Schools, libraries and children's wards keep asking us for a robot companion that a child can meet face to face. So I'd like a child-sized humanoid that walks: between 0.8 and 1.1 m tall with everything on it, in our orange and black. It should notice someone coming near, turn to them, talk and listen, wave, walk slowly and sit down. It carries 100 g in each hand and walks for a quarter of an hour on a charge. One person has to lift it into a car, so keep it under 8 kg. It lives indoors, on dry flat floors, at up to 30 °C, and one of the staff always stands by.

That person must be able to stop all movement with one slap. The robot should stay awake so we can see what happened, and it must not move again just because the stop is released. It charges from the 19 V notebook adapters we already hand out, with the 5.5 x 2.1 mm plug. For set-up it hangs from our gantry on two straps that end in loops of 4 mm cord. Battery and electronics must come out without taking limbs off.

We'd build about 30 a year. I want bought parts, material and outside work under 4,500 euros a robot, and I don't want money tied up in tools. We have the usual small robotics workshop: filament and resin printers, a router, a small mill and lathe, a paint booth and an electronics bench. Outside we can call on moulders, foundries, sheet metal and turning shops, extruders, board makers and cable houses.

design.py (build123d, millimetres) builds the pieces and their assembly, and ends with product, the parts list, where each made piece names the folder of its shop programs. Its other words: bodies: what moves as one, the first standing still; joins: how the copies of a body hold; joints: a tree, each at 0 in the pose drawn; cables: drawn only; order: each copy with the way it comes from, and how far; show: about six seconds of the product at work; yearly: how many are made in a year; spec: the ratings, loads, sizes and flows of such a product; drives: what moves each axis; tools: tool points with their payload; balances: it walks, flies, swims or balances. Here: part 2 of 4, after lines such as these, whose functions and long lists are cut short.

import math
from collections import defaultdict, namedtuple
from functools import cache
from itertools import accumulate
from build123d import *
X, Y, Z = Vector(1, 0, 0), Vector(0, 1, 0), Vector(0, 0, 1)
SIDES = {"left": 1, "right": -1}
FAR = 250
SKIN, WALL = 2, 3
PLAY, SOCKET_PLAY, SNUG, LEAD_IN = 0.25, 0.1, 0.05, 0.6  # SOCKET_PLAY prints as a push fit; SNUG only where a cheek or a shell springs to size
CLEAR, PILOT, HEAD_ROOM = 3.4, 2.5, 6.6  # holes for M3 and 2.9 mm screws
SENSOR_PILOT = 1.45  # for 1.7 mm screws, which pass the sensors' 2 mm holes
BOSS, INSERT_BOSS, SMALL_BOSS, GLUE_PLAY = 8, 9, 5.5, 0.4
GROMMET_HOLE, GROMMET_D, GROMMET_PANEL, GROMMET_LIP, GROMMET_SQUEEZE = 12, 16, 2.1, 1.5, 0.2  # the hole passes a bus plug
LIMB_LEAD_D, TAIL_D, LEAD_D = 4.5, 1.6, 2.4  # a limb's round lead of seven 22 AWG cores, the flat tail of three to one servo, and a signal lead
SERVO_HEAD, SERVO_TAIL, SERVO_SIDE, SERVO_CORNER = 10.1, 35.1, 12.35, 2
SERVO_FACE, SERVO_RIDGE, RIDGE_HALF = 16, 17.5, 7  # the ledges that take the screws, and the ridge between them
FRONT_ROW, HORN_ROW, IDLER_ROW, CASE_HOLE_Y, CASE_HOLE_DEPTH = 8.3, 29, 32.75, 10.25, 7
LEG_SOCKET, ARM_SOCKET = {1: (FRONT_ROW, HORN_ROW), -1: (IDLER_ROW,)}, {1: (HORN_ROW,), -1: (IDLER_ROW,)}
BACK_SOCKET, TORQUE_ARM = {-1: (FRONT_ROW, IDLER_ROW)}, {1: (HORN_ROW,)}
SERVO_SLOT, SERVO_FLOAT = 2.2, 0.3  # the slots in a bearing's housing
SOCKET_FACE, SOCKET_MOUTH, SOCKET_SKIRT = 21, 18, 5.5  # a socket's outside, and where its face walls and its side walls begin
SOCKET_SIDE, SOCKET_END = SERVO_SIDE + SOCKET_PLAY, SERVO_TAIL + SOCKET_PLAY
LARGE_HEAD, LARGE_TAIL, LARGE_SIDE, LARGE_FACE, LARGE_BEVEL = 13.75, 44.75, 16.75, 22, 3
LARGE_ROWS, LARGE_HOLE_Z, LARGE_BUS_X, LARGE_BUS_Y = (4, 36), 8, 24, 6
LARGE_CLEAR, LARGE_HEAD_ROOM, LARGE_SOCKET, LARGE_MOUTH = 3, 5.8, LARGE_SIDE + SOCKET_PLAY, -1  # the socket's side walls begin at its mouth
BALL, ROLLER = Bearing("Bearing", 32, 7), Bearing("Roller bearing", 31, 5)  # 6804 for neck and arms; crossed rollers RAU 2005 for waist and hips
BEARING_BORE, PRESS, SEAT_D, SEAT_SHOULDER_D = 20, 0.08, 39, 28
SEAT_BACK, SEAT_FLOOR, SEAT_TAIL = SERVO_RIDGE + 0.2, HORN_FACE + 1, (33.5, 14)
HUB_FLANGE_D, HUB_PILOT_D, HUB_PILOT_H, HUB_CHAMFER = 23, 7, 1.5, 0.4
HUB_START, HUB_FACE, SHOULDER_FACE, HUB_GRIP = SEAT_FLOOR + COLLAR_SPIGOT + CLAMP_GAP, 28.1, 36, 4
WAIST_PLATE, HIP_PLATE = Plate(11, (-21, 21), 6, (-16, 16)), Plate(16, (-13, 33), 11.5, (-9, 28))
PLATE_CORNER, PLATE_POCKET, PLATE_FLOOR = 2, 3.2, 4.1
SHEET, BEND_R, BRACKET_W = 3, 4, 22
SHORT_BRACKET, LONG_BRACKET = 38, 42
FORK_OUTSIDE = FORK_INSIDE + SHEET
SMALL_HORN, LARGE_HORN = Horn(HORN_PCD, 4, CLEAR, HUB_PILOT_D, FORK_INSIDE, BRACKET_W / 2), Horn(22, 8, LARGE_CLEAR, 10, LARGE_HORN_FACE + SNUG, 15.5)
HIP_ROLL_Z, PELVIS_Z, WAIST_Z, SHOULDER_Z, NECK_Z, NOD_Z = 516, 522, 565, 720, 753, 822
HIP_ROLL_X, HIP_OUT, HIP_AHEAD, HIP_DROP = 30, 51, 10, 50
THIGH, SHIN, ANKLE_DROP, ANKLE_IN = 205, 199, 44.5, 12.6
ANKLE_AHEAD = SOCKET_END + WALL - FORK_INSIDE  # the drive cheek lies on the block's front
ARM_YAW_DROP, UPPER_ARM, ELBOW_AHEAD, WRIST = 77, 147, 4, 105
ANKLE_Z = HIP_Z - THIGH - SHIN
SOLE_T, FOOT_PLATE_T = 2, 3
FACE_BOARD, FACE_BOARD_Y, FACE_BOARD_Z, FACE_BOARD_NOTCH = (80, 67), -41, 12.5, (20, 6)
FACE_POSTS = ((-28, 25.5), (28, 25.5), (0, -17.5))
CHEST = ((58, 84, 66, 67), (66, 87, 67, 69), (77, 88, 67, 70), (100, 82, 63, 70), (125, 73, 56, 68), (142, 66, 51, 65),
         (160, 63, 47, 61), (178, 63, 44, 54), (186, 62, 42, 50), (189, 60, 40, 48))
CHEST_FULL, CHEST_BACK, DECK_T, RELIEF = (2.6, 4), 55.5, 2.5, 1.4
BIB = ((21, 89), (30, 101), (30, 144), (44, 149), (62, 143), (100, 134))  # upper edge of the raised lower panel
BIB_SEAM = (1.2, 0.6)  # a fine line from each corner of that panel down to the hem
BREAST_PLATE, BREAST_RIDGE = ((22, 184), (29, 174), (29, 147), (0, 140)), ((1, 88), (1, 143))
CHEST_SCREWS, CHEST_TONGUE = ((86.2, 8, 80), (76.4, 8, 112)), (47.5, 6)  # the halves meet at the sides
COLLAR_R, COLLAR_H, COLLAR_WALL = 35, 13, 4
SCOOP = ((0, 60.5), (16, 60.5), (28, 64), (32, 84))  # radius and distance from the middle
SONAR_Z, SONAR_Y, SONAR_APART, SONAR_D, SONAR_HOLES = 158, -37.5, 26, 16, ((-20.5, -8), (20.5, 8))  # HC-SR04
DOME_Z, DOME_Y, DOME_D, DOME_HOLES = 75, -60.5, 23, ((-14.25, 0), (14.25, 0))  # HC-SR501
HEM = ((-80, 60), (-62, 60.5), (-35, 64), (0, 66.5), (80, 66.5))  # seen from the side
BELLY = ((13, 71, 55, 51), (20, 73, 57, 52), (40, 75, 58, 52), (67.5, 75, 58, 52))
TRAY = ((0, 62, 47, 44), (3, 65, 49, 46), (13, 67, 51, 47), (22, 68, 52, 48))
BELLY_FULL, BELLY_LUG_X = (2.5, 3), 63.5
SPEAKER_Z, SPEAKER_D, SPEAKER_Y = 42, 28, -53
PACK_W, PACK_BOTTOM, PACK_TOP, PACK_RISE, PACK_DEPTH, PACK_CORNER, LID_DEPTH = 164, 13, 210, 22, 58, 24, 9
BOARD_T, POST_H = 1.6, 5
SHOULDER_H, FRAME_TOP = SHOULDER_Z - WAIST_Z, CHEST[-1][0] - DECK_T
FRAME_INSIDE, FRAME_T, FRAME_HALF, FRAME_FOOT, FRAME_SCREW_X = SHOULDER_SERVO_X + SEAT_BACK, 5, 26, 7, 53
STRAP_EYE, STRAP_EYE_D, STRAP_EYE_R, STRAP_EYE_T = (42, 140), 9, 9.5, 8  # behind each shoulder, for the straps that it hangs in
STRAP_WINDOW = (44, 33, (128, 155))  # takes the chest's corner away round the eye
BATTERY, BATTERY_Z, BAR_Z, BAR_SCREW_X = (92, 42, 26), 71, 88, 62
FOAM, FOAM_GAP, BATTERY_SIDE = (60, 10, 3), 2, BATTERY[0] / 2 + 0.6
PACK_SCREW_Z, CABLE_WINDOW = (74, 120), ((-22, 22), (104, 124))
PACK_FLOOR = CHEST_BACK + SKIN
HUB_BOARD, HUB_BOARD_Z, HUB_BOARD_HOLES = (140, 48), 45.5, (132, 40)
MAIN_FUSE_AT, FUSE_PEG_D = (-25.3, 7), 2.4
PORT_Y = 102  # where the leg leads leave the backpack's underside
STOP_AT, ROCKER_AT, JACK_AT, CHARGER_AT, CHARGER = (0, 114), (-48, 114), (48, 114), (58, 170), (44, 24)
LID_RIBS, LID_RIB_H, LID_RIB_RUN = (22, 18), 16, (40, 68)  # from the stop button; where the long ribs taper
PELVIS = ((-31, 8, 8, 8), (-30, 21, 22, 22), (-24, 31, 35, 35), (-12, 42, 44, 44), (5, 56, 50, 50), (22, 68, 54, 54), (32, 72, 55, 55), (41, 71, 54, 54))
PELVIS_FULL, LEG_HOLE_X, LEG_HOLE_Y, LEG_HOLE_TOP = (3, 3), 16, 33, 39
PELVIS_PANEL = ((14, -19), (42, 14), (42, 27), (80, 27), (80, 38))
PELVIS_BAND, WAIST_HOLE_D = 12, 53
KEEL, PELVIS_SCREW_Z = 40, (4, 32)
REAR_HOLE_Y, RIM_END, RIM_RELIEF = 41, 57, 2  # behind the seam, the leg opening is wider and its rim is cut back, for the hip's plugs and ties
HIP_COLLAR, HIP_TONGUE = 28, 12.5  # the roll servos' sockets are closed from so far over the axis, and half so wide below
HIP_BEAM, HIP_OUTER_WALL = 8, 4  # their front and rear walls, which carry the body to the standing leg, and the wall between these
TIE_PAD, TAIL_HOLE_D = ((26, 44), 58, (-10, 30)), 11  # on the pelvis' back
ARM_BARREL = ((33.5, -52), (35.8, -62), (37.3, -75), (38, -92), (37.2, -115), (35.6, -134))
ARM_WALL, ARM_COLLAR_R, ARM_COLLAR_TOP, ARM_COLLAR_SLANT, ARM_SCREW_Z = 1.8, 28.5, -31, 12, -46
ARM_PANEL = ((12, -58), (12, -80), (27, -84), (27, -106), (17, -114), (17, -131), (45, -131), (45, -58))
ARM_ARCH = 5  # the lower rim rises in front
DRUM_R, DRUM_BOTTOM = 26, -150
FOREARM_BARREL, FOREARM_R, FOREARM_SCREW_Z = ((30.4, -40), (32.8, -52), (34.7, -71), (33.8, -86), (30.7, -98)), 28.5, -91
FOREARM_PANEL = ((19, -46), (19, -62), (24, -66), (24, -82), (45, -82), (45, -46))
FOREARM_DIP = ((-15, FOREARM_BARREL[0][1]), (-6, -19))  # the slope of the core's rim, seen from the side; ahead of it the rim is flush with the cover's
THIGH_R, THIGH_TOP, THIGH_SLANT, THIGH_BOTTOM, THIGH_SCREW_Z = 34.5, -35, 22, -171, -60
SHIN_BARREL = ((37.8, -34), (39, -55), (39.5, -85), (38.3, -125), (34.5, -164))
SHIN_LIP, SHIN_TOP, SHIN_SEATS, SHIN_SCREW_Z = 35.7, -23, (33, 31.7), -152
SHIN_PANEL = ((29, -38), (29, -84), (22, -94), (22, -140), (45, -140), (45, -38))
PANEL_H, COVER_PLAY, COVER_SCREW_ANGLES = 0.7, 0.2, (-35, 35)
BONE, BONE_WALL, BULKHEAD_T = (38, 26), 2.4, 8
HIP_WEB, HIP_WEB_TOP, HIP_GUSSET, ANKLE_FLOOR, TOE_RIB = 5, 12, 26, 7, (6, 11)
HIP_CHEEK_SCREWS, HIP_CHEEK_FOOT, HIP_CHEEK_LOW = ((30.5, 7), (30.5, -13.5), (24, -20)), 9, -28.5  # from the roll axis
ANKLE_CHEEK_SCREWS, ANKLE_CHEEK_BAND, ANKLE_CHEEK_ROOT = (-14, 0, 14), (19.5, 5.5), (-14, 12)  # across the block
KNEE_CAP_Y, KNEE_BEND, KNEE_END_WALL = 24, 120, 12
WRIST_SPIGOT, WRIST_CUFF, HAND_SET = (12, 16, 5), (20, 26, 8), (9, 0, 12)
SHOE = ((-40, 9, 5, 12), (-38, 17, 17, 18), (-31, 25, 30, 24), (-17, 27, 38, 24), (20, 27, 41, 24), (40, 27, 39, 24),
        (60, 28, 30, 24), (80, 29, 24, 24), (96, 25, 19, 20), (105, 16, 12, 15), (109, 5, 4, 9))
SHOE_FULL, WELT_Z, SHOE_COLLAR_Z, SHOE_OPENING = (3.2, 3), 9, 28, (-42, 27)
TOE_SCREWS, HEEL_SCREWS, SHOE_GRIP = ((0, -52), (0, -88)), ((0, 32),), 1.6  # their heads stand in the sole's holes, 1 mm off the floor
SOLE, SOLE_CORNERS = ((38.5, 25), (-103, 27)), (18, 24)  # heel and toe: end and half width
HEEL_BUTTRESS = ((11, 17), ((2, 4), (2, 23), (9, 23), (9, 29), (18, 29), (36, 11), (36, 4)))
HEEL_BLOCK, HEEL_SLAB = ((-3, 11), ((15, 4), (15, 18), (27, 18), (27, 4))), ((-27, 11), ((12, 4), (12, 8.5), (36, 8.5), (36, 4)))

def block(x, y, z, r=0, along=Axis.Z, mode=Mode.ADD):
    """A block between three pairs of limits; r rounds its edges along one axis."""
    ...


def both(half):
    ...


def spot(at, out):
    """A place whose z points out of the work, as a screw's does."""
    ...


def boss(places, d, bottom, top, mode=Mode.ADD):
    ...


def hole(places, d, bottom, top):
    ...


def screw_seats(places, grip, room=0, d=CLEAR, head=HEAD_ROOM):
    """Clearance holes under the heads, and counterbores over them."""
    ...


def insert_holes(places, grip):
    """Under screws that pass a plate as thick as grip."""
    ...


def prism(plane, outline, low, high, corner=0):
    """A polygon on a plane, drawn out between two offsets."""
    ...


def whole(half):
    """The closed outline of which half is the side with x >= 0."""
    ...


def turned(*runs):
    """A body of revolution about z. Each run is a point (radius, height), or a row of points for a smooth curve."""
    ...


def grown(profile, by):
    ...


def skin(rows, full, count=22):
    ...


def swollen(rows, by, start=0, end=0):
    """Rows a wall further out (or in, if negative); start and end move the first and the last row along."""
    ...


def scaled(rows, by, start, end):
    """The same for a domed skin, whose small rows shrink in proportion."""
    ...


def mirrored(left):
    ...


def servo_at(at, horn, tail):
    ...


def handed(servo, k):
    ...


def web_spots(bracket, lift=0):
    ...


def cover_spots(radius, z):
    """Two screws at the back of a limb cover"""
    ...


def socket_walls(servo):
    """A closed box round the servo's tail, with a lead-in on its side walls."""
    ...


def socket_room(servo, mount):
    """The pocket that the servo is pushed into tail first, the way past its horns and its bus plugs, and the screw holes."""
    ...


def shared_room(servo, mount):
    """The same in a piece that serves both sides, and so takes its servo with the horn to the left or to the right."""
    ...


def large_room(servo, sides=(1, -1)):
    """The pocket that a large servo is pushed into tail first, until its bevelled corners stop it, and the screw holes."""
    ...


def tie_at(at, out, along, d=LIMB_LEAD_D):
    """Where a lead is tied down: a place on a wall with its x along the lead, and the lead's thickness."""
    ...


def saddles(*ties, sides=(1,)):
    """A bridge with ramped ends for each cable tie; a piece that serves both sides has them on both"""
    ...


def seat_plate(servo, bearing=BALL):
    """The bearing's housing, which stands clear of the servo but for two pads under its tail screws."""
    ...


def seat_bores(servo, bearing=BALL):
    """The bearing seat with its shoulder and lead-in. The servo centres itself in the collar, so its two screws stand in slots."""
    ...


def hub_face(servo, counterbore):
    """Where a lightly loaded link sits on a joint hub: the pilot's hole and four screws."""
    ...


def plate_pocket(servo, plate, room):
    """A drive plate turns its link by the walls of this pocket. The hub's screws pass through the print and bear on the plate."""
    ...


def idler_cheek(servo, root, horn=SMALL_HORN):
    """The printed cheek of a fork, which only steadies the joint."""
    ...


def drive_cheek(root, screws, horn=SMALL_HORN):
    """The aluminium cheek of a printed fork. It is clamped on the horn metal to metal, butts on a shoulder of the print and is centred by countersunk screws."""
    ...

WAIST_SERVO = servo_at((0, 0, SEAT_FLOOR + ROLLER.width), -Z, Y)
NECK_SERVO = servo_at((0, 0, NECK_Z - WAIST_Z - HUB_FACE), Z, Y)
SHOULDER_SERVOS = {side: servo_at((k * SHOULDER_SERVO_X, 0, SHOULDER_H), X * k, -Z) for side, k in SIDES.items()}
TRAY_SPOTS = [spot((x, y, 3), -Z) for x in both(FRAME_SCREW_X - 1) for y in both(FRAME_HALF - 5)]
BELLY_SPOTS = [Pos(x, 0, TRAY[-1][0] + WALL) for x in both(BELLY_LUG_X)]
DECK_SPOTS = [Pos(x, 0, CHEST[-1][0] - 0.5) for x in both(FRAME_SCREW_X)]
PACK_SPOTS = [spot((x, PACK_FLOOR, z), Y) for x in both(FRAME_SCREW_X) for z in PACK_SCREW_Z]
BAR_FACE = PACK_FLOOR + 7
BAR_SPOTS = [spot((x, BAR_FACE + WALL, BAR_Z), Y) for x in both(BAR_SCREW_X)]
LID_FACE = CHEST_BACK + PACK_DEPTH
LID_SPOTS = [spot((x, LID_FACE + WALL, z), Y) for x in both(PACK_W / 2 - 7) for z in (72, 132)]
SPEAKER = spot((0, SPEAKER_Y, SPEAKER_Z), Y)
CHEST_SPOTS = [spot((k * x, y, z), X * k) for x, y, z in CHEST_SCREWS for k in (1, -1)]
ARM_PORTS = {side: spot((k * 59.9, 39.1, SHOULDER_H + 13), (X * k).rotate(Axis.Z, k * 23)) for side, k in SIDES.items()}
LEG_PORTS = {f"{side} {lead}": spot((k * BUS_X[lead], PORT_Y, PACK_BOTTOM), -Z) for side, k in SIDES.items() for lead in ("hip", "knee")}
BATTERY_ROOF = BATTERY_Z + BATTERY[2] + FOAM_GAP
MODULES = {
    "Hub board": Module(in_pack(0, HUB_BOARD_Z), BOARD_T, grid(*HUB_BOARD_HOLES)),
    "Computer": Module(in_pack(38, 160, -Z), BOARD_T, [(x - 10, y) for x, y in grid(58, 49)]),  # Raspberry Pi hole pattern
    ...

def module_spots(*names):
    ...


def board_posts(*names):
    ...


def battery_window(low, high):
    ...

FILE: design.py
@cache
def chest():
    """Collar, shoulder scoops, breast plate, a ridge down the middle and a raised lower panel; the sensors look out from inside."""
    base = skin(CHEST, CHEST_FULL)
    raised = skin(swollen(CHEST, RELIEF), CHEST_FULL)
    breast = skin(swollen(CHEST, PANEL_H), CHEST_FULL)
    top, rim, bore = CHEST[-1][0], CHEST[-1][0] + COLLAR_H, COLLAR_R - COLLAR_WALL
    collar = [(COLLAR_R + 2.5, top + 0.2), (COLLAR_R + 0.6, top + 2.5), (COLLAR_R, top + 7), (COLLAR_R - 0.3, rim - 1.5), (COLLAR_R - 1.6, rim)]
    scoop = lambda wall: turned(*((r + wall * bool(r), x - wall) for r, x in SCOOP), (0, SCOOP[-1][1]))
    sides = [spot((0, 0, SHOULDER_H), X * k) for k in (1, -1)]
    with BuildPart() as room:
        add(skin(swollen(CHEST[:-1], -SKIN, -1, 0.5), CHEST_FULL))
        block(both(FAR), (CHEST_BACK - SKIN, FAR), both(FAR), mode=Mode.SUBTRACT)
        add([place * scoop(SKIN) for place in sides], mode=Mode.SUBTRACT)
        hole(module_spots("Sonar", "Infrared sensor"), SMALL_BOSS - 1, -20, -BOARD_T)
        hole(CHEST_SPOTS, 10, -WALL, 5)
    with BuildPart() as shell:
        add(raised)
        add(prism(Plane.XZ, whole([*BIB, (BIB[-1][0], FAR)]), -FAR, FAR, 3) - base, mode=Mode.SUBTRACT)
        for k in (1, -1):
            (x, z), (width, depth) = BIB[0], BIB_SEAM
            add(prism(Plane.XZ, [(k * x, 0), (k * x, z + 1), (k * (x - width), z + 1), (k * (x - width), 0)], 0, FAR) - skin(swollen(CHEST, RELIEF - depth), CHEST_FULL), mode=Mode.SUBTRACT)
        add(breast & (prism(Plane.XZ, whole(BREAST_PLATE), 0, FAR, 1.2) + prism(Plane.XZ, whole(BREAST_RIDGE), 0, FAR)))
        block(both(FAR), (CHEST_BACK, FAR), both(FAR), mode=Mode.SUBTRACT)
        add(turned((0, top - 1), (COLLAR_R + 2.5, top - 1), collar, (0, rim)))
        add([place * scoop(0) for place in sides], mode=Mode.SUBTRACT)
        add(room.part, mode=Mode.SUBTRACT)
        add(turned((0, top - 5), (bore, top - 5), (bore, rim - 1), (bore + 1.5, rim + 0.5), (0, rim + 0.5)), mode=Mode.SUBTRACT)
        hole(sides, HUB_FLANGE_D + 2, 50, FAR)
        hole([spot((x, SONAR_Y, SONAR_Z), -Y) for x in both(SONAR_APART / 2)], SONAR_D + 0.5, 0, 30)
        hole([spot((0, DOME_Y, DOME_Z), -Y)], DOME_D + 0.5, 0, 30)
        hole(module_spots("Sonar", "Infrared sensor"), SENSOR_PILOT, -6.8, 0)
        screw_seats(DECK_SPOTS, DECK_T, 2)
        # the back is hidden by the backpack
        hole(PACK_SPOTS, CLEAR, -2 * SKIN - 0.2, 0)
        block(both(BATTERY_SIDE + 0.4), (45, FAR), (0, BATTERY_Z + BATTERY[2] + 3), 3, Axis.Y, Mode.SUBTRACT)
        block(both(26), (45, FAR), (0, SONAR_Z + 13), 4, Axis.Y, Mode.SUBTRACT)
        add(prism(Plane.YZ, [*HEM, (HEM[-1][0], 0), (HEM[0][0], 0)], -FAR, FAR), mode=Mode.SUBTRACT)
    return shell.part


def chest_back_half(gap):
    """What lies behind the seam, and a tongue of the deck round each of its screws."""
    x, y = CHEST_TONGUE
    with BuildPart() as half:
        block(both(FAR), (-gap, FAR), both(FAR))
        for k in (1, -1):
            block((k * (x - gap), k * FAR), (-y - gap, 0), (FRAME_TOP - gap, CHEST[-1][0] + 1))
    return half.part


def make_chest_front():
    """Carries the sensors, and comes off forward after four screws in its sides, with the head left on."""
    with BuildPart() as front:
        add(chest() - chest_back_half(PLAY))
        for x, y, z in CHEST_SCREWS:
            for k in (1, -1):
                block((k * (x - 11.5), k * (x - WALL - COVER_PLAY)), (-12, y + 5), (z - 4.6, z + 4.6))
                block((k * (x - 11.5), k * (x + 0.2)), (-12, -PLAY), (z - 4.6, z + 4.6))
        hole(CHEST_SPOTS, PILOT, -12, 0)
    return front.part


def make_chest_back():
    """Clamped between the frame and the backpack, with a seat for each arm's grommet and a window for each strap eye"""
    with BuildPart() as back:
        add(chest() & chest_back_half(0))
        for k in (1, -1):
            block((k * STRAP_WINDOW[0], k * FAR), (STRAP_WINDOW[1], FAR), STRAP_WINDOW[2], 4, Axis.X, Mode.SUBTRACT)
            hole([spot((k * FRAME_INSIDE, CASE_HOLE_Y, SHOULDER_H - HORN_ROW), X * k)], 5, 0, FAR)  # the driver's way to the shoulder servo
            for x, y, z in CHEST_SCREWS:
                block((0, k * (x - WALL)), (0, y + 5 + PLAY), [z + h for h in both(4.6 + PLAY)], mode=Mode.SUBTRACT)
        screw_seats(CHEST_SPOTS, WALL, 5)
        boss(ARM_PORTS.values(), GROMMET_D + 5, -5.5, 0)
        hole(ARM_PORTS.values(), GROMMET_D + 1, -9, -GROMMET_PANEL)
        hole(ARM_PORTS.values(), GROMMET_D + 1, 0, 5)
        hole(ARM_PORTS.values(), GROMMET_HOLE, -9, 0)
    return back.part


def make_belly_band():
    """Stands on the waist tray and carries the speaker"""
    with BuildPart() as room:
        add(skin(swollen(BELLY, -SKIN, -1, 1), BELLY_FULL, 10))
        hole([SPEAKER], SPEAKER_D + 4, -10, 3)
        for k in (1, -1):
            block((k * (BELLY_LUG_X - 4), k * FAR), both(5), (TRAY[-1][0], TRAY[-1][0] + WALL), mode=Mode.SUBTRACT)
    with BuildPart() as band:
        add(skin(BELLY, BELLY_FULL, 10))
        add(room.part, mode=Mode.SUBTRACT)
        screw_seats(BELLY_SPOTS, WALL)
        hole([SPEAKER], SPEAKER_D + GLUE_PLAY, 0, 5)
        hole([SPEAKER], SPEAKER_D - 4, -2, 0)
        hole([SPEAKER, *(SPEAKER * place for place in PolarLocations(5, 6).local_locations)], 2, -10, 0)
        block(both(20), (-FAR, 0), (DOME_Z - 13, FAR), mode=Mode.SUBTRACT)  # clears the infrared sensor
    return band.part


def make_waist_tray():
    """The torso's floor, with the waist bearing's seat. Its rim shows as an orange strip under the belly band."""
    with BuildPart() as room:
        add(skin(swollen(TRAY, -SKIN - 0.4, WALL, 1), BELLY_FULL, 8))
        for k in (1, -1):
            block((k * (BELLY_LUG_X - 4), k * FAR), both(4.5), both(FAR), 2, mode=Mode.SUBTRACT)
            for j in (1, -1):  # pads for the frame's feet
                block((k * (FRAME_INSIDE - 3), k * FAR), (j * (FRAME_HALF - 11), j * FAR), (0, FRAME_FOOT), 4, mode=Mode.SUBTRACT)
    with BuildPart() as tray:
        add(skin(TRAY, BELLY_FULL, 8))
        add(room.part, mode=Mode.SUBTRACT)
        seat_plate(WAIST_SERVO, ROLLER)
        board_posts("Inertial sensor")
        seat_bores(WAIST_SERVO, ROLLER)
        screw_seats(TRAY_SPOTS, FRAME_FOOT, 4)
        hole(BELLY_SPOTS, PILOT, -12, 0)
    return tray.part


def make_torso_frame():
    """Two side plates with the shoulder seats, a bridge with the neck seat, a battery shelf, a front wall and two strap eyes"""
    inner, outer, back = FRAME_INSIDE, FRAME_INSIDE + FRAME_T, CHEST_BACK - SKIN
    seat = SEAT_FLOOR + BALL.width - SEAT_BACK
    side = [(-FRAME_HALF, FRAME_FOOT), (FRAME_HALF, FRAME_FOOT), (FRAME_HALF, 58), (34, BATTERY_Z - WALL), (back, BATTERY_Z - WALL), (back, 126),
            (STRAP_EYE[0] + 6, 130), (STRAP_EYE[0], STRAP_EYE[1] + STRAP_EYE_R - 1), (17, 150), (9, FRAME_TOP), (-9, FRAME_TOP), (-17, 150), (-FRAME_HALF, 122)]
    windows = ([(-16, 20), (16, 20), (16, 50), (0, 60), (-16, 50)], [(-16, 78), (26, 78), (26, 100), (12, 114), (-2, 114), (-16, 100)])
    shelf_front = PACK_FLOOR - BATTERY[1]
    with BuildPart() as frame:
        for k in (1, -1):
            add(prism(Plane.YZ, side, k * inner, k * outer))
            add([prism(Plane.YZ, window, k * inner, k * outer, 4) for window in windows], mode=Mode.SUBTRACT)
            block((k * BATTERY_SIDE, k * inner), (shelf_front - WALL, 40), (BATTERY_Z, BATTERY_Z + 7))
            block((k * inner, k * (inner + 8)), both(8), (SHOULDER_H, FRAME_TOP))
            eye = spot((k * inner, *STRAP_EYE), X * k)
            boss([eye], 2 * STRAP_EYE_R, 0, STRAP_EYE_T)
            hole([eye], STRAP_EYE_D, 0, STRAP_EYE_T)
        for servo in (*SHOULDER_SERVOS.values(), NECK_SERVO):
            seat_plate(servo)
        block(both(inner), both(9), (FRAME_TOP - seat, FRAME_TOP))
        block(both(inner), (shelf_front - WALL, back), (BATTERY_Z - WALL, BATTERY_Z))
        block(both(inner), (shelf_front - WALL, shelf_front), (BATTERY_Z, BATTERY_Z + 7))
        block(both(inner), (30, 42), (BATTERY_ROOF, BATTERY_ROOF + WALL))
        block(both(inner), (-FRAME_HALF, WALL - FRAME_HALF), (91, 121))
        boss(TRAY_SPOTS, 9, -16, 3 - FRAME_FOOT)
        boss(PACK_SPOTS, BOSS, -16, -2 * SKIN)
        board_posts("Amplifier")
        for servo in (*SHOULDER_SERVOS.values(), NECK_SERVO):
            seat_bores(servo)
        hole(TRAY_SPOTS + PACK_SPOTS, PILOT, -14.5, 0)
        hole(DECK_SPOTS, PILOT, -11, 0)
    return frame.part


def pack_outline(y, inset=0):
    """The backpack's section, which grows taller toward the back."""
    top = PACK_TOP + PACK_RISE * min((y - CHEST_BACK) / PACK_DEPTH, 1)
    face = Face.make_rect(PACK_W - 2 * inset, top - PACK_BOTTOM - 2 * inset, Plane((0, y, (top + PACK_BOTTOM) / 2), x_dir=X, z_dir=Y))
    return face.fillet_2d(PACK_CORNER - inset, face.vertices())


def make_backpack():
    with BuildPart() as pack:
        loft([pack_outline(CHEST_BACK, 1.5), pack_outline(CHEST_BACK + 1.5), pack_outline(LID_FACE)], ruled=True)
        loft([pack_outline(PACK_FLOOR, SKIN + 0.1), pack_outline(LID_FACE, SKIN + 0.1)], mode=Mode.SUBTRACT)
        extrude(pack_outline(CHEST_BACK, 5) - pack_outline(CHEST_BACK, 6.5), 0.6, Y, mode=Mode.SUBTRACT)
        # posts, windows and cable ports
        boss(LID_SPOTS, 10.4, -PACK_DEPTH - WALL + 1, -WALL)
        boss(BAR_SPOTS, BOSS, -WALL - 8, -WALL)
        board_posts("Hub board", "Computer", "Motion controller", "Converter")
        hole(LID_SPOTS + BAR_SPOTS, 4, -WALL - 7, 0)
        screw_seats(PACK_SPOTS, SKIN)
        battery_window(0, PACK_FLOOR)
        block(CABLE_WINDOW[0], (0, PACK_FLOOR), CABLE_WINDOW[1], 5, Axis.Y, Mode.SUBTRACT)
        hole(LEG_PORTS.values(), GROMMET_HOLE, -4, 1)
        for port in LEG_PORTS.values():  # a slit to the rim lets each lead in with its plugs on
            block([port.position.X + x for x in both(LIMB_LEAD_D / 2 + PLAY)], (PORT_Y, FAR), (0, PACK_BOTTOM + 4), mode=Mode.SUBTRACT)
    return pack.part


def make_backpack_lid():
    """With vents, the logic switch, the charger with its socket, and the stop button, whose blow two deep ribs carry to the rim"""
    outer = LID_FACE + LID_DEPTH
    inner, (full, foot), (rib_x, rib_z) = outer - SKIN, LID_RIB_RUN, LID_RIBS
    rib = whole([(full, inner - LID_RIB_H), (foot, LID_FACE), (PACK_W / 2 - 1, LID_FACE), (PACK_W / 2 - 1.5, LID_FACE + 4), (PACK_W / 2 - 5, inner + 0.5)])
    with BuildPart() as lid:
        extrude(pack_outline(LID_FACE), LID_DEPTH, Y)
        fillet(lid.edges().group_by(Axis.Y)[-1], 6)
        loft([pack_outline(LID_FACE, SKIN + 0.4), pack_outline(LID_FACE + 4, SKIN + 0.4), pack_outline(outer - SKIN, 5.5)], ruled=True, mode=Mode.SUBTRACT)
        for k in (1, -1):
            add(prism(Plane.XY.offset(STOP_AT[1] + k * rib_z), rib, *both(WALL / 2)))
            block([k * rib_x + x for x in both(WALL / 2)], (inner - LID_RIB_H / 2, inner), [STOP_AT[1] + z for z in both(rib_z)])
        boss(LID_SPOTS, 10, -WALL, LID_DEPTH - WALL - 1.6)
        screw_seats(LID_SPOTS, WALL, LID_DEPTH)
        board_posts("Charger")
        with BuildSketch(Plane.XZ.offset(-outer)):
            with Locations((0, 180), (0, 52)), GridLocations(10, 0, 9, 1):
                SlotOverall(36, 3, rotation=90)
            with Locations(STOP_AT):
                Circle(22.3 / 2)  # IEC 60947-5-1 panel hole
            with Locations(ROCKER_AT):
                Rectangle(19.3, 13)  # the rocker switch snaps in
            with Locations(JACK_AT):
                Circle(8.2 / 2)
        extrude(amount=SKIN, mode=Mode.SUBTRACT)
    return lid.part


def make_battery_bar():
    """Keeps the battery on its shelf"""
    with BuildPart() as bar:
        with BuildSketch():
            SlotCenterToCenter(2 * BAR_SCREW_X, 10)
            with GridLocations(2 * BAR_SCREW_X, 0, 2, 1):
                Circle(CLEAR / 2, mode=Mode.SUBTRACT)
        extrude(amount=-WALL)
        block(both(FOAM[0] / 2), both(FOAM[1] / 2), (-WALL, PACK_FLOOR + FOAM_GAP - BAR_FACE - WALL), 2)
    return bar.part


def make_battery_pad():
    """Foam, squeezed by a third, that takes up the pack's tolerance and its swelling"""
    with BuildPart() as pad:
        with BuildSketch():
            RectangleRounded(*FOAM[:2], 2)
        extrude(amount=FOAM[2])
    return pad.part


def circuit_board(size, holes, d=2.7, corner=3):
    with BuildSketch() as board:
        RectangleRounded(*size, corner)
        with Locations(*holes):
            Circle(d / 2, mode=Mode.SUBTRACT)
    return board.sketch


def make_hub_board():
    """Drive relay with its stop latch, charging inlet, bus buffer, seven bus sockets and a fuse for each servo"""
    with BuildPart() as board:
        extrude(circuit_board(HUB_BOARD, MODULES["Hub board"].holes), BOARD_T)
        hole([Pos(*MAIN_FUSE_AT)], FUSE_PEG_D, 0, BOARD_T)
    return board.part


FACE_BOARD_HOLES = [(x, z - FACE_BOARD_Z) for x, z in FACE_POSTS]


def make_face_board():
    """White LEDs behind the eyes and the mouth, with a notch for the camera"""
    with BuildPart() as board:
        extrude(circuit_board(FACE_BOARD, FACE_BOARD_HOLES), BOARD_T)
        block(both(FACE_BOARD_NOTCH[0] / 2), (FACE_BOARD[1] / 2 - FACE_BOARD_NOTCH[1], FAR), both(5), 2, mode=Mode.SUBTRACT)
    return board.part


# ---------------------------------------------------------------- Pelvis, from its middle

ROLL_AXIS = HIP_ROLL_Z - PELVIS_Z
HIP_ROLL_SERVOS = {side: servo_at((k * HIP_ROLL_X, 0, ROLL_AXIS), -Y, Z) for side, k in SIDES.items()}
PELVIS_SPOTS = [spot((0, -KEEL - WALL, z), -Y) for z in PELVIS_SCREW_Z]
HALF_TURNS = [Rot(0, 0, 0), Rot(0, 0, 180)]
PELVIS_TIES = {lead: tie_at((sum(TIE_PAD[0]) / 2, TIE_PAD[1], z), Y, X) for lead, z in (("hip", 25), ("knee", ROLL_AXIS))}
TAIL_HOLE = spot((HIP_ROLL_X - LARGE_BUS_Y - 4, TIE_PAD[1], ROLL_AXIS + LARGE_BUS_X), Y)


def make_pelvis_frame():
    """Two hip roll sockets, the waist plate's pocket between them, and a keel for each cover. Each servo is screwed to its outer wall"""
    waist = Pos(0, 0, WAIST_Z - PELVIS_Z) * WAIST_SERVO
    outer, face, top = HIP_ROLL_X + LARGE_SOCKET + HIP_OUTER_WALL, LARGE_FACE + HIP_BEAM, ROLL_AXIS + LARGE_TAIL
    spots = [turn * place for turn in HALF_TURNS for place in PELVIS_SPOTS]
    with BuildPart() as frame:
        block(both(outer), both(face), (ROLL_AXIS + HIP_COLLAR, top), 2)
        block(both(outer), both(HIP_TONGUE), (ROLL_AXIS + LARGE_MOUTH, top))
        with Locations(*HALF_TURNS):
            add(prism(Plane.YZ, [(LARGE_FACE, top), (KEEL, top), (KEEL, 0), (KEEL - 12, 0), (LARGE_FACE, ROLL_AXIS + HIP_COLLAR)], -2, 2))
        boss(spots, BOSS, -WALL - 11, -WALL)
        for side, k in SIDES.items():
            large_room(HIP_ROLL_SERVOS[side], (-k,))
            mouth = [(LARGE_FACE + SOCKET_PLAY + LEAD_IN, ROLL_AXIS + HIP_COLLAR), (LARGE_FACE + SOCKET_PLAY, ROLL_AXIS + HIP_COLLAR + LEAD_IN)]
            add(prism(Plane.YZ, whole(mouth), *(k * HIP_ROLL_X + x for x in both(LARGE_SOCKET))), mode=Mode.SUBTRACT)
        plate_pocket(waist, WAIST_PLATE, top)
        hole(spots, PILOT, -11.5, 0)
    return frame.part


@cache
def pelvis():
    """The bowl with its raised panels and its leg openings."""
    top, (pad_x, pad_y, pad_z) = PELVIS[-1][0], TIE_PAD
    spots = [turn * place for turn in HALF_TURNS for place in PELVIS_SPOTS]
    with BuildPart() as room:
        add(skin(scaled(PELVIS, -SKIN - 0.6, SKIN, -SKIN), PELVIS_FULL))
        hole(spots, 10, -WALL, 30)
    with BuildPart() as bowl:
        add(skin(PELVIS, PELVIS_FULL))
        add(skin(scaled(PELVIS, 1, -1, 0), PELVIS_FULL) & prism(Plane.XZ, whole(PELVIS_PANEL), -FAR, FAR, 2))
        add(skin(scaled(PELVIS, 1 + PANEL_H, -1 - PANEL_H, 0), PELVIS_FULL) & prism(Plane.XZ, whole([(PELVIS_BAND, -12), (PELVIS_BAND, top - 1)]), -FAR, FAR, 2))
        for k in (1, -1):
            block([k * x for x in pad_x], (LEG_HOLE_Y, pad_y), pad_z, 2, Axis.Y)
        add(room.part, mode=Mode.SUBTRACT)
        for k in (1, -1):
            block((k * LEG_HOLE_X, k * FAR), both(LEG_HOLE_Y), (-FAR, LEG_HOLE_TOP), 5, Axis.X, Mode.SUBTRACT)
        hole([Pos(0, 0, top)], WAIST_HOLE_D, -4, 1)
        screw_seats(spots, WALL, 20)
    return bowl.part


def make_pelvis_cover():
    with BuildPart() as cover:
        add(pelvis())
        split(bisect_by=Plane.XZ, keep=Keep.TOP)
        for k in (1, -1):
            block((k * RIM_END, k * FAR), (-RIM_RELIEF, 0), (0, FAR), mode=Mode.SUBTRACT)
    return cover.part


def make_pelvis_back():
    """Open over the hip yaw servos' plugs, with a saddle for each leg lead and a hole for each roll servo's tail"""
    with BuildPart() as back:
        add(pelvis())
        split(bisect_by=Plane.XZ, keep=Keep.BOTTOM)
        for k in (1, -1):
            block((k * RIM_END, k * FAR), both(REAR_HOLE_Y), (0, FAR), 5, mode=Mode.SUBTRACT)
            block((k * TIE_PAD[0][1], k * FAR), both(REAR_HOLE_Y), (-FAR, LEG_HOLE_TOP), 5, Axis.X, Mode.SUBTRACT)
            hole([handed(TAIL_HOLE, k)], TAIL_HOLE_D, -10, 5)
        saddles(*PELVIS_TIES.values(), sides=(1, -1))
    return back.part


# ---------------------------------------------------------------- Legs

HIP_YAW_SERVO = servo_at((HIP_OUT, -HIP_AHEAD, SOCKET_SIDE + PLATE_FLOOR + HUB_GRIP + HUB_FACE - HIP_DROP), -Z, Y)  # in the hip arm
HIP_PITCH_SERVO = servo_at((0, 0, 0), X, Y)  # in the hip block
KNEE_SERVO = servo_at((0, 0, -THIGH), X, Z)  # in the thigh
ANKLE_PITCH_SERVO = servo_at((0, 0, 0), X, -Y)  # in the ankle block

ANKLE_ROLL_SERVO = servo_at((-ANKLE_IN, -ANKLE_AHEAD, ANKLE_Z - ANKLE_DROP), -Y, X)  # in the foot, whose origin is on the floor
TOP_BRACKET = Pos(0, 0, -LONG_BRACKET)
ANKLE_BRACKET = Pos(0, 0, SHORT_BRACKET - SHIN) * Rot(180, 0, 0)
THIGH_SPOTS = cover_spots(THIGH_R - 0.3, THIGH_SCREW_Z)
SHIN_SPOTS = cover_spots(SHIN_SEATS[1] + 3, SHIN_SCREW_Z)
FOOT_PLATE_TOP = SOLE_T + FOOT_PLATE_T
TOE_SPOTS, HEEL_SPOTS = ([spot((x, y, FOOT_PLATE_TOP - SHOE_GRIP), -Z) for x, y in screws] for screws in (TOE_SCREWS, HEEL_SCREWS))
SHOE_SPOTS = TOE_SPOTS + HEEL_SPOTS

# The forks on the roll servos, in the servo's plane
HIP_FORK, ANKLE_FORK = servo_at((0, 0, 0), -Y, X), Pos(0, 0, -ANKLE_Z) * ANKLE_ROLL_SERVO
HIP_WEB_X, HIP_FLOOR = HIP_OUT - SERVO_SIDE - PLAY - SERVO_FLOAT, [HIP_YAW_SERVO.position.Z - z for z in (SEAT_FLOOR + ROLLER.width, SEAT_BACK)]
HIP_CHEEK_END, HIP_SEAT_X = HIP_WEB_X - WALL, HIP_OUT - SEAT_D / 2
HIP_CHEEK = [(HIP_CHEEK_END - SNUG, HIP_WEB_TOP), (HIP_CHEEK_END - SNUG, HIP_FLOOR[1] + SNUG), (HIP_SEAT_X - PLAY, HIP_FLOOR[1] + SNUG), (HIP_SEAT_X - PLAY, HIP_CHEEK_LOW)]
HIP_REAR = SERVO_TAIL - HIP_AHEAD + PLAY + SERVO_FLOAT + WALL  # the outside of the wall behind the yaw servo
ANKLE_SCREW_Z = ANKLE_DROP - SOCKET_SIDE - BOSS / 2
ANKLE_SCREWS = [(ANKLE_IN + x, ANKLE_SCREW_Z) for x in ANKLE_CHEEK_SCREWS]
ANKLE_CHEEK = [(ANKLE_IN + x, ANKLE_SCREW_Z + z) for k, root in zip((-1, 1), ANKLE_CHEEK_ROOT)
               for x, z in [(root, -ANKLE_CHEEK_BAND[1] - 1), (k * ANKLE_CHEEK_BAND[0], 1 - ANKLE_CHEEK_BAND[1]), (k * ANKLE_CHEEK_BAND[0], ANKLE_CHEEK_BAND[1])][::-k]]

# Every link ties down the leads that cross it
HIP_ARM_TIES = {"hip": tie_at((HIP_OUT, HIP_REAR, 5), Y, -X), "knee": tie_at((HIP_OUT, HIP_REAR, -7), Y, X)}
HIP_BLOCK_TIES = {"hip": tie_at((0, SOCKET_END + WALL, 1), Y, -X, TAIL_D), "knee": tie_at((0, SOCKET_END + WALL, 13), Y, -X)}
THIGH_TIES, SHIN_TIES = ([tie_at((-BONE[0] / 2, 0, z), -X, -Z) for z in heights] for heights in ((-74, -138), (-62, -136)))
ANKLE_TIE, FOOT_TIE = tie_at((-SOCKET_FACE, -28, 0), -X, Y), tie_at((HEEL_BUTTRESS[0][0], 12, 21), -X, Z, TAIL_D)


def cheek_spots(fork, screws, k=1, horn=SMALL_HORN):
    """The screws of a drive cheek; k is -1 on the right side."""
    return [spot((k * x, y, z), -Y) for x, y, z in ((fork * Pos(*at, horn.inside + SHEET)).position for at in screws)]


def make_left_hip_arm():
    """From the hip roll axis: a fork that slants out and down to the yaw bearing's seat, with a gusset before that servo and a wall behind it. Its front cheek is aluminium."""
    web, (low, floor), outer, inside = HIP_WEB_X, HIP_FLOOR, HIP_OUT + SEAT_TAIL[1], LARGE_HORN.inside
    spots, (upper, _, inner) = cheek_spots(HIP_FORK, HIP_CHEEK_SCREWS, horn=LARGE_HORN), HIP_CHEEK_SCREWS
    gusset = [(web, low), (outer, low), (outer, floor + 1)]
    with BuildPart() as arm:
        idler_cheek(HIP_FORK, [(web, HIP_WEB_TOP), (web, low), (HIP_SEAT_X, low)], LARGE_HORN)
        block((web - HIP_WEB, web), (-inside, HIP_REAR), (low, HIP_WEB_TOP))
        block((HIP_CHEEK_END, web), (-inside - SHEET, 0), (low, HIP_WEB_TOP))
        block((web - HIP_WEB, outer), (-HIP_AHEAD, HIP_REAR), (low, floor))
        add(prism(Plane.XZ, [*gusset, (web, low + HIP_GUSSET)], HIP_AHEAD + HUB_FLANGE_D / 2 + PLAY, inside + SHEET))
        add(prism(Plane.XZ, [*gusset, (outer - 5, HIP_WEB_TOP - 2), (web, HIP_WEB_TOP)], -HIP_REAR, WALL - HIP_REAR))
        add(prism(Plane.XZ, [inner, upper, (web, upper[1]), (web, low), (inner[0], low)], inside - HIP_CHEEK_FOOT, inside))
        boss(spots, INSERT_BOSS, -SHEET - HIP_CHEEK_FOOT, -SHEET)
        seat_plate(HIP_YAW_SERVO, ROLLER)
        seat_bores(HIP_YAW_SERVO, ROLLER)
        insert_holes(spots, SHEET)
        saddles(*HIP_ARM_TIES.values())
    return arm.part


def make_left_hip_cheek():
    return drive_cheek(HIP_CHEEK, HIP_CHEEK_SCREWS, LARGE_HORN)


def make_right_hip_cheek():
    return mirrored(make_left_hip_cheek())


def make_right_hip_arm():
    return mirrored(make_left_hip_arm())


def make_hip_block():
    """Hangs on the hip plate and holds the pitch servo on its side."""
    yaw = Pos(-HIP_OUT, HIP_AHEAD, HIP_DROP) * HIP_YAW_SERVO
    with BuildPart() as part:
        block(both(SOCKET_FACE), (HIP_PLATE.ends[0] - WALL, SOCKET_END + WALL), (SOCKET_SIDE, SOCKET_SIDE + PLATE_FLOOR + PLATE_POCKET), 3)
        fillet(part.edges().group_by(Axis.Z)[-1], 1.5)
        socket_walls(HIP_PITCH_SERVO)
        with Locations(Pos(0, SOCKET_END + WALL, -SOCKET_SIDE - WALL) * Rot(45, 0, 0)):  # the thigh swings back past this edge
            block(both(FAR), both(FAR), (-FAR, 2.2), mode=Mode.SUBTRACT)
        shared_room(HIP_PITCH_SERVO, LEG_SOCKET)
        plate_pocket(yaw, HIP_PLATE, 30)
        saddles(*HIP_BLOCK_TIES.values())
    return part.part


def knee_hollow(knee_z, way):
    """What the back of the thigh (way 1) or the shin (way -1) gives up so that the knee can fold"""
    along = lambda y: knee_z + way * (y + 1.2) * math.tan(math.radians(KNEE_BEND / 2))
    return prism(Plane.YZ, [(0, knee_z), (0, along(0)), (50, along(50)), (50, knee_z)], -FAR, FAR)


def knee_notch(knee_z, way, radius, widest):
    """The same in a cover, whose wall is cut square so that no sharp edge is left"""
    sections = []
    for k in range(5):
        angle = math.radians(widest - (widest - 22) * k / 4)
        z = knee_z + way * (radius * math.cos(angle) + 1.2 + 0.6 * k) * math.tan(math.radians(KNEE_BEND / 2))
        half = [(0, -1), (60 * math.sin(angle), 60 * math.cos(angle)), (60 * math.sin(angle), 70)]
        sections.append(Wire.make_polygon([(x, y, z) for x, y in whole(half)]))
    return Solid.make_loft(sections)


def bone(top, bottom):
    """A box tube with solid ends and windows."""
    x, y = BONE[0] / 2, BONE[1] / 2
    block(both(x), both(y), (bottom, top), 3)
    add(prism(Plane.YZ, [(BONE_WALL - y, top - 22), (0, top - 13), (y - BONE_WALL, top - 22), (y - BONE_WALL, bottom + 22), (0, bottom + 13), (BONE_WALL - y, bottom + 22)],
              BONE_WALL - x, x - BONE_WALL), mode=Mode.SUBTRACT)
    for z in both(18):
        middle = (top + bottom) / 2 + z
        add(prism(Plane.XZ, whole([(0, middle + 15), (11, middle + 4), (11, middle - 4), (0, middle - 15)]), -FAR, FAR, 2), mode=Mode.SUBTRACT)


def bulkhead(radius, bottom, top):
    """A ring on four spokes that carries a cover; cables pass between the spokes."""
    add(turned((radius - WALL, bottom), (radius - LEAD_IN, bottom), (radius, bottom + LEAD_IN), (radius, top - LEAD_IN), (radius - LEAD_IN, top), (radius - WALL, top)))
    for angle in COVER_SCREW_ANGLES:
        with Locations(Rot(0, 0, angle), Rot(0, 0, 180 + angle)):
            block(both(3.5), (13.5, radius - 1), (bottom, top))


def make_thigh_core():
    """A box tube from the hip bracket, which widens to a socket for the knee servo: a wall before it and one behind. A ring and two bows carry the cover"""
    seat, wall, end = THIGH_R - SKIN - COVER_PLAY, LARGE_SOCKET + WALL, LARGE_TAIL + SOCKET_PLAY - THIGH
    low, high = THIGH_BOTTOM - 2, THIGH_BOTTOM + BULKHEAD_T
    with BuildPart() as core:
        add(turned((seat - WALL, low), (THIGH_R - 1, low), (THIGH_R - 1, THIGH_BOTTOM), (seat, THIGH_BOTTOM), (seat, high - LEAD_IN), (seat - LEAD_IN, high), (seat - WALL, high)))
        block(both(FAR), both(wall), both(FAR), mode=Mode.INTERSECT)
        for k in (1, -1):
            block(both(LARGE_FACE + SKIN), (k * LARGE_SOCKET, k * wall), (low, high))
        add(knee_hollow(-THIGH, 1), mode=Mode.SUBTRACT)
        add(prism(Plane.YZ, whole([(wall, LARGE_MOUTH - THIGH), (wall, end + WALL), (BONE[1] / 2, end + KNEE_END_WALL)]), *both(BONE[0] / 2)))
        bone(-LONG_BRACKET, end)
        bulkhead(seat, THIGH_SCREW_Z - BULKHEAD_T / 2, THIGH_SCREW_Z + BULKHEAD_T / 2)
        large_room(KNEE_SERVO)
        insert_holes(web_spots(TOP_BRACKET), SHEET)
        hole(THIGH_SPOTS, PILOT, -11, 0)
        saddles(*THIGH_TIES, sides=(1, -1))
    return core.part


def make_left_thigh_cover():
    inner = THIGH_R - SKIN
    with BuildPart() as cover:
        add(turned((inner, 0), (THIGH_R, 0), (THIGH_R, THIGH_BOTTOM + 1), (THIGH_R - 0.8, THIGH_BOTTOM), (inner, THIGH_BOTTOM)))
        with Locations(Pos(0, 0, THIGH_TOP) * Rot(0, -THIGH_SLANT, 0)):
            block(both(FAR), both(FAR), (0, FAR), mode=Mode.SUBTRACT)
        add(prism(Plane.XY, [(0, 0.5 - THIGH_R), (1.5, -THIGH_R - 1), (-1.5, -THIGH_R - 1)], -FAR, 0), mode=Mode.SUBTRACT)  # seam line
        add(prism(Plane.YZ, [(8, -18), (40, -50), (40, 0), (8, 0)], -FAR, FAR), mode=Mode.SUBTRACT)  # clears the hip block
        add(knee_notch(-THIGH, 1, THIGH_R, 65), mode=Mode.SUBTRACT)
        screw_seats(THIGH_SPOTS, SKIN, 2)
    return cover.part


def make_right_thigh_cover():
    return mirrored(make_left_thigh_cover())


def make_shin_core():
    """A box tube between the knee and ankle brackets, with two seats for the cover"""
    upper, lower = (r - COVER_PLAY for r in SHIN_SEATS)
    with BuildPart() as core:
        bone(-LONG_BRACKET, SHORT_BRACKET - SHIN)
        bulkhead(upper, -LONG_BRACKET - 6, -LONG_BRACKET)
        add(turned((upper - 1.6, -LONG_BRACKET - 2), (upper, -LONG_BRACKET - 2), (upper, SHIN_TOP - 1), (upper - 1.6, SHIN_TOP - 1)))  # liner
        for k in (1, -1):  # the lead's way past the bracket
            block((k * (BONE[0] / 2 + WALL), k * FAR), both(LIMB_LEAD_D / 2 + 1.5), both(FAR), mode=Mode.SUBTRACT)
        add(prism(Plane.XZ, whole([(18.5, -LONG_BRACKET - 6), (18.5, -20), (15, -8)]), KNEE_CAP_Y, KNEE_CAP_Y + BONE_WALL, 3))  # knee cap
        bulkhead(lower, SHIN_SCREW_Z - BULKHEAD_T / 2, SHIN_SCREW_Z + BULKHEAD_T / 2)
        add(knee_hollow(0, -1), mode=Mode.SUBTRACT)
        insert_holes(web_spots(TOP_BRACKET), SHEET)
        insert_holes(web_spots(ANKLE_BRACKET), SHEET)
        hole(SHIN_SPOTS, PILOT, -11, 0)
        saddles(*SHIN_TIES, sides=(1, -1))
    return core.part


def side_panels(barrel, panel, sides=(1, -1)):
    """Slightly raised panels with a stepped edge on the flanks of a barrel."""
    shell = turned((20, barrel[0][1]), grown(barrel, PANEL_H), (20, barrel[-1][1]))
    add([shell & prism(Plane.XZ, [(k * x, z) for x, z in panel], -FAR, FAR, 1.5) for k in sides])


def make_shin_cover():
    (upper, lower), top, bottom = SHIN_SEATS, SHIN_BARREL[0][1], SHIN_BARREL[-1][1]
    ledge = -LONG_BRACKET - 6
    with BuildPart() as cover:
        add(turned((0, SHIN_TOP), (SHIN_LIP - 0.8, SHIN_TOP), (SHIN_LIP, SHIN_TOP - 0.8), (SHIN_LIP + 0.5, top + 0.8), SHIN_BARREL, (0, bottom)))
        side_panels(SHIN_BARREL, SHIN_PANEL)
        add(turned((0, 0), (upper, 0), (upper, ledge), (upper - 1.1, ledge), (upper - 1.1, ledge - 1), grown([*SHIN_BARREL[1:4], (37.2, -138)], -SKIN),
                   (lower, SHIN_SCREW_Z + 7), (lower, bottom), (0, bottom)), mode=Mode.SUBTRACT)
        add(knee_notch(0, -1, SHIN_BARREL[1][0], 78), mode=Mode.SUBTRACT)
        screw_seats(SHIN_SPOTS, WALL, WALL)
    return cover.part


def make_left_ankle_block():
    """Holds the pitch servo, and forks down over the roll servo in the shoe. Its front cheek is aluminium, and butts under a ledge."""
    front, floor, ledge = -SOCKET_END - WALL, -SOCKET_SIDE - ANKLE_FLOOR, ANKLE_SCREW_Z + ANKLE_CHEEK_BAND[1] + SNUG - ANKLE_DROP
    with BuildPart() as part:
        idler_cheek(ANKLE_FORK, [(ANKLE_IN + x, ANKLE_DROP + floor + 1) for x in ANKLE_CHEEK_ROOT])
        block(both(SOCKET_FACE), (front, FORK_OUTSIDE - ANKLE_AHEAD), (floor, -SOCKET_SIDE))
        block(both(SOCKET_FACE), (front, front + BOSS), (-SOCKET_SIDE - BOSS, floor))
        add(prism(Plane.YZ, [(front, ledge), (front - SHEET, ledge), (front - SHEET, ledge + WALL), (front, ledge + 2 * WALL)], *both(SOCKET_FACE)))
        socket_walls(ANKLE_PITCH_SERVO)
        socket_room(ANKLE_PITCH_SERVO, LEG_SOCKET)
        insert_holes(cheek_spots(ANKLE_FORK, ANKLE_SCREWS), SHEET)
        saddles(ANKLE_TIE)
    return part.part


def make_left_ankle_cheek():
    return drive_cheek(ANKLE_CHEEK, ANKLE_SCREWS)


def make_right_ankle_cheek():
    return mirrored(make_left_ankle_cheek())


def make_right_ankle_block():
    return mirrored(make_left_ankle_block())


def shoe_last(rows):
    return Plane((0, 0, WELT_Z), x_dir=-X, z_dir=-Y) * skin(rows, SHOE_FULL, 26)


def make_left_foot_plate():
    """The shoe's sole, with a cradle for the roll servo, a rib to the toe and a buttress to the heel"""
    front, floor, top = 1 - ANKLE_AHEAD - SOCKET_FACE, -SERVO_SIDE - 2, CASE_HOLE_Y + 3.2
    with BuildPart() as plate:
        add(shoe_last(SHOE))
        block(both(FAR), both(FAR), (SOLE_T, FOOT_PLATE_TOP), mode=Mode.INTERSECT)
        with Locations(ANKLE_ROLL_SERVO):
            for face, rows in LEG_SOCKET.items():
                start, end = SOCKET_SKIRT if FRONT_ROW in rows else SOCKET_MOUTH, rows[-1] + 3.2
                wall = [(start, floor), (end, floor), (end, top - 1.8), (end - 1.8, top), (start, top)]
                add(prism(Plane.XY, wall, face * (SERVO_FACE + SOCKET_PLAY), face * SOCKET_FACE))
        add(prism(Plane.YZ, [(front, FOOT_PLATE_TOP), (front, 18), (-48, 18), (-92, 9), (-92, FOOT_PLATE_TOP)], *TOE_RIB))
        socket_room(ANKLE_ROLL_SERVO, LEG_SOCKET)
        heel_room = shoe_last(scaled(SHOE, -SKIN - 2 * PLAY, SKIN + 2 * PLAY, -SKIN))
        add([prism(Plane.YZ, side, *across) & heel_room for across, side in (HEEL_BUTTRESS, HEEL_BLOCK, HEEL_SLAB)])
        block(both(BOSS / 2), (HEEL_SCREWS[0][1] - BOSS / 2, FAR), (FOOT_PLATE_TOP, FAR), 2, mode=Mode.SUBTRACT)  # the heel cup's boss slides in here
        saddles(FOOT_TIE)
        screw_seats(SHOE_SPOTS, SHOE_GRIP, 4)
    return plate.part


def make_right_foot_plate():
    return mirrored(make_left_foot_plate())


@cache
def shoe():
    with BuildPart() as room:
        add(shoe_last(scaled(SHOE, -SKIN, SKIN, -SKIN)))
        hole(SHOE_SPOTS, BOSS - 1, -FAR, 0)
    with BuildPart() as upper:
        add(shoe_last(SHOE))
        add(room.part, mode=Mode.SUBTRACT)
        block(both(FAR), both(FAR), (-FAR, FOOT_PLATE_TOP), mode=Mode.SUBTRACT)
        hole(SHOE_SPOTS, PILOT, -11, 0)
    return upper.part


def make_toe_cap():
    with BuildPart() as cap:
        add(shoe())
        block(both(FAR), (SHOE_OPENING[0], FAR), both(FAR), mode=Mode.SUBTRACT)
    return cap.part


def make_heel_cup():
    """The sides and back of the shoe, open at the top for the ankle"""
    with BuildPart() as cup:
        add(shoe())
        block(both(FAR), (-FAR, SHOE_OPENING[0] + 0.1), both(FAR), mode=Mode.SUBTRACT)
        block(both(FAR), (-FAR, SHOE_OPENING[1]), (SHOE_COLLAR_Z, FAR), 3, Axis.X, Mode.SUBTRACT)
    return cup.part


def make_sole_pad():
    """Rubber from heel to toe, bonded under the foot plate, with a way to each of the shoe's screws"""
    with BuildPart() as pad:
        with BuildSketch():
            Polygon(*whole([(half, end) for end, half in reversed(SOLE)]), align=None)
            for end, radius in zip((-1, 0), SOLE_CORNERS):
                fillet(vertices().group_by(Axis.Y)[end], radius)
            with Locations(*TOE_SCREWS, *HEEL_SCREWS):
                Circle(HEAD_ROOM / 2, mode=Mode.SUBTRACT)
        extrude(amount=SOLE_T)
    return pad.part


# ---------------------------------------------------------------- Arms

SHOULDER_ROLL_SERVO = servo_at((0, 0, 0), -Y, -Z)  # these three from the shoulder roll axis
ARM_YAW_SERVO = servo_at((0, -ELBOW_AHEAD, -ARM_YAW_DROP), -Z, Y)
ELBOW_SERVO = servo_at((0, -ELBOW_AHEAD, -UPPER_ARM), X, Z)
ARM_SPOTS = cover_spots(ARM_COLLAR_R - 0.3, ARM_SCREW_Z)
FOREARM_SPOTS = cover_spots(FOREARM_R + 3.3, FOREARM_SCREW_Z)
ARM_TIE = tie_at((0, SOCKET_FACE, -27.5), Y, -Z)
FOREARM_END = FOREARM_BARREL[-1][1]
FOREARM_SEAT = TOP_BRACKET * Pos(0, 0, -SHEET)  # here the red disc lies under the bracket, clear of the upper arm's cover
WRIST_SPOT = Pos(0, 0, WRIST_SPIGOT[2] + WALL - WRIST)


def make_upper_arm_core():
    """Takes the roll servo by its back and the yaw servo between two cheeks"""
    side, floor, seat = SOCKET_SIDE + WALL, -SOCKET_END, ARM_COLLAR_R - ARM_WALL - COVER_PLAY
    room_top, room_bottom, room_front = SERVO_RIDGE + 10 - ARM_YAW_DROP, -ARM_YAW_DROP - SEAT_BACK, -ELBOW_AHEAD - HUB_FLANGE_D / 2 - PLAY
    cradle = [(SOCKET_FACE, -SOCKET_SKIRT), (SOCKET_FACE, floor), (-14, floor), (-14, floor + 6), (8, -15), (12, -SOCKET_SKIRT)]
    with BuildPart() as core:
        block(both(side), (room_front - WALL, SOCKET_FACE), (-ARM_YAW_DROP - SEAT_FLOOR - BALL.width, floor), 2)
        add(prism(Plane.YZ, cradle, *both(side)))
        block(both(SERVO_SIDE + PLAY), (room_front, FAR), (room_bottom, room_top), mode=Mode.SUBTRACT)
        block(both(FAR), (-6, 14), (room_bottom + 8, room_top - 8), 8, Axis.X, Mode.SUBTRACT)
        bulkhead(seat, ARM_SCREW_Z - BULKHEAD_T / 2, ARM_SCREW_Z + BULKHEAD_T / 2)
        block(both(SERVO_SIDE - WALL), (room_front - WALL, SOCKET_FACE), (room_top - 3, floor - WALL), 2, Axis.Y, Mode.SUBTRACT)
        seat_plate(ARM_YAW_SERVO)
        seat_bores(ARM_YAW_SERVO)
        socket_room(SHOULDER_ROLL_SERVO, BACK_SOCKET)
        hole(ARM_SPOTS, PILOT, -11, 0)
        saddles(ARM_TIE)
    return core.part


def make_left_upper_arm_cover():
    top, bottom, inner = ARM_BARREL[0][1], ARM_BARREL[-1][1], ARM_COLLAR_R - ARM_WALL
    with BuildPart() as cover:
        add(turned((0, -15), (ARM_COLLAR_R, -15), (ARM_COLLAR_R, top + 1.5), (ARM_BARREL[0][0] - 1.2, top + 1), ARM_BARREL, (0, bottom)))
        side_panels(ARM_BARREL, ARM_PANEL, (1,))
        add(turned((0, 0), (inner, 0), (inner, top), (inner + 4, top - 1.5), grown([(34.6, -56), *ARM_BARREL[1:]], -ARM_WALL), (0, bottom)), mode=Mode.SUBTRACT)
        with Locations(Pos(0, 0, ARM_COLLAR_TOP) * Rot(0, -ARM_COLLAR_SLANT, 0)):
            block(both(FAR), both(FAR), (0, FAR), mode=Mode.SUBTRACT)
        block(both(SERVO_SIDE + 1), both(FAR), (-SERVO_TAIL - 2.4, 0), 1.5, Axis.Y, Mode.SUBTRACT)
        block(both(SERVO_SIDE - WALL), (0, FAR), (ARM_SCREW_Z + BULKHEAD_T / 2, 0), 3, Axis.Y, Mode.SUBTRACT)  # the lead's way in
        hole([spot((0, 0, bottom + ARM_ARCH - 100), -Y)], 200, 0, FAR)
        screw_seats(ARM_SPOTS, SKIN, 2)
    return cover.part


def make_right_upper_arm_cover():
    return mirrored(make_left_upper_arm_cover())


def make_elbow_drum():
    """Turns on the arm's yaw hub and holds the elbow servo."""
    top = -ARM_YAW_DROP - HUB_FACE
    with BuildPart() as drum:
        with Locations((0, -ELBOW_AHEAD)):
            add(turned((0, top), (DRUM_R - 1, top), (DRUM_R, top - 1), (DRUM_R, DRUM_BOTTOM + 1.5), (DRUM_R - 1.5, DRUM_BOTTOM), (0, DRUM_BOTTOM)))
        shared_room(ELBOW_SERVO, ARM_SOCKET)
        for k in (1, -1):
            block((k * SOCKET_FACE, k * FAR), both(FAR), (-FAR, BRACKET_W / 2 + 1.5 - UPPER_ARM), mode=Mode.SUBTRACT)
        hub_face(ARM_YAW_SERVO, 4)
    return drum.part


def make_forearm_core():
    """A black cup round the elbow bracket. Its rim dips in front so that the elbow can bend at any angle of the arm's yaw."""
    inner = FOREARM_R - SKIN
    with BuildPart() as core:
        add(turned((inner, 0), (FOREARM_R, 0), (FOREARM_R, FOREARM_END), (inner + LEAD_IN, FOREARM_END), (inner, FOREARM_END + LEAD_IN)))
        boss([FOREARM_SEAT], 2 * inner + 1, -SKIN, 0)
        boss(web_spots(FOREARM_SEAT), INSERT_BOSS, -12, -SHEET - 1)
        block(both(FORK_OUTSIDE + PLAY), both(BRACKET_W / 2 + PLAY), (-LONG_BRACKET, 0), mode=Mode.SUBTRACT)
        add(prism(Plane.YZ, [(-FAR, FOREARM_DIP[0][1]), *FOREARM_DIP, (FAR, -15), (FAR, 0), (-FAR, 0)], -FAR, FAR), mode=Mode.SUBTRACT)
        insert_holes(web_spots(FOREARM_SEAT), SHEET)
        hole(FOREARM_SPOTS, CLEAR, -6, 0)
    return core.part


def make_forearm_cover():
    top, bore = FOREARM_BARREL[0][1], FOREARM_R + COVER_PLAY
    with BuildPart() as cover:
        add(turned((0, top), FOREARM_BARREL, (0, FOREARM_END)))
        side_panels(FOREARM_BARREL, FOREARM_PANEL)
        add(turned((0, 0), (bore, 0), (bore, top - 4), grown([(32.1, -48), FOREARM_BARREL[2], (34.4, -80)], -SKIN),
                   (bore, FOREARM_SCREW_Z + 6), (bore, -FAR), (0, -FAR)), mode=Mode.SUBTRACT)
        screw_seats(FOREARM_SPOTS, 3.5, WALL)
    return cover.part


def make_wrist_cap():
    seat, top, (x, y, depth) = FOREARM_R - SKIN - COVER_PLAY, FOREARM_SCREW_Z + 4, WRIST_SPIGOT
    with BuildPart() as cap:
        add(turned((0, WRIST_SPOT.position.Z), (seat - 6, WRIST_SPOT.position.Z), (seat - 6, top), (seat - LEAD_IN, top), (seat, top - LEAD_IN), (seat, FOREARM_END),
                   [(FOREARM_R + 0.8, FOREARM_END), (FOREARM_R - 1, FOREARM_END - 3), (22, 1.5 - WRIST), (14, -WRIST)], (0, -WRIST)))
        block(both(x / 2 + 0.15), both(y / 2 + 0.15), (-FAR, depth - WRIST), 2, mode=Mode.SUBTRACT)
        screw_seats([WRIST_SPOT], WALL)
        hole(FOREARM_SPOTS, PILOT, -14, 0)
    return cap.part
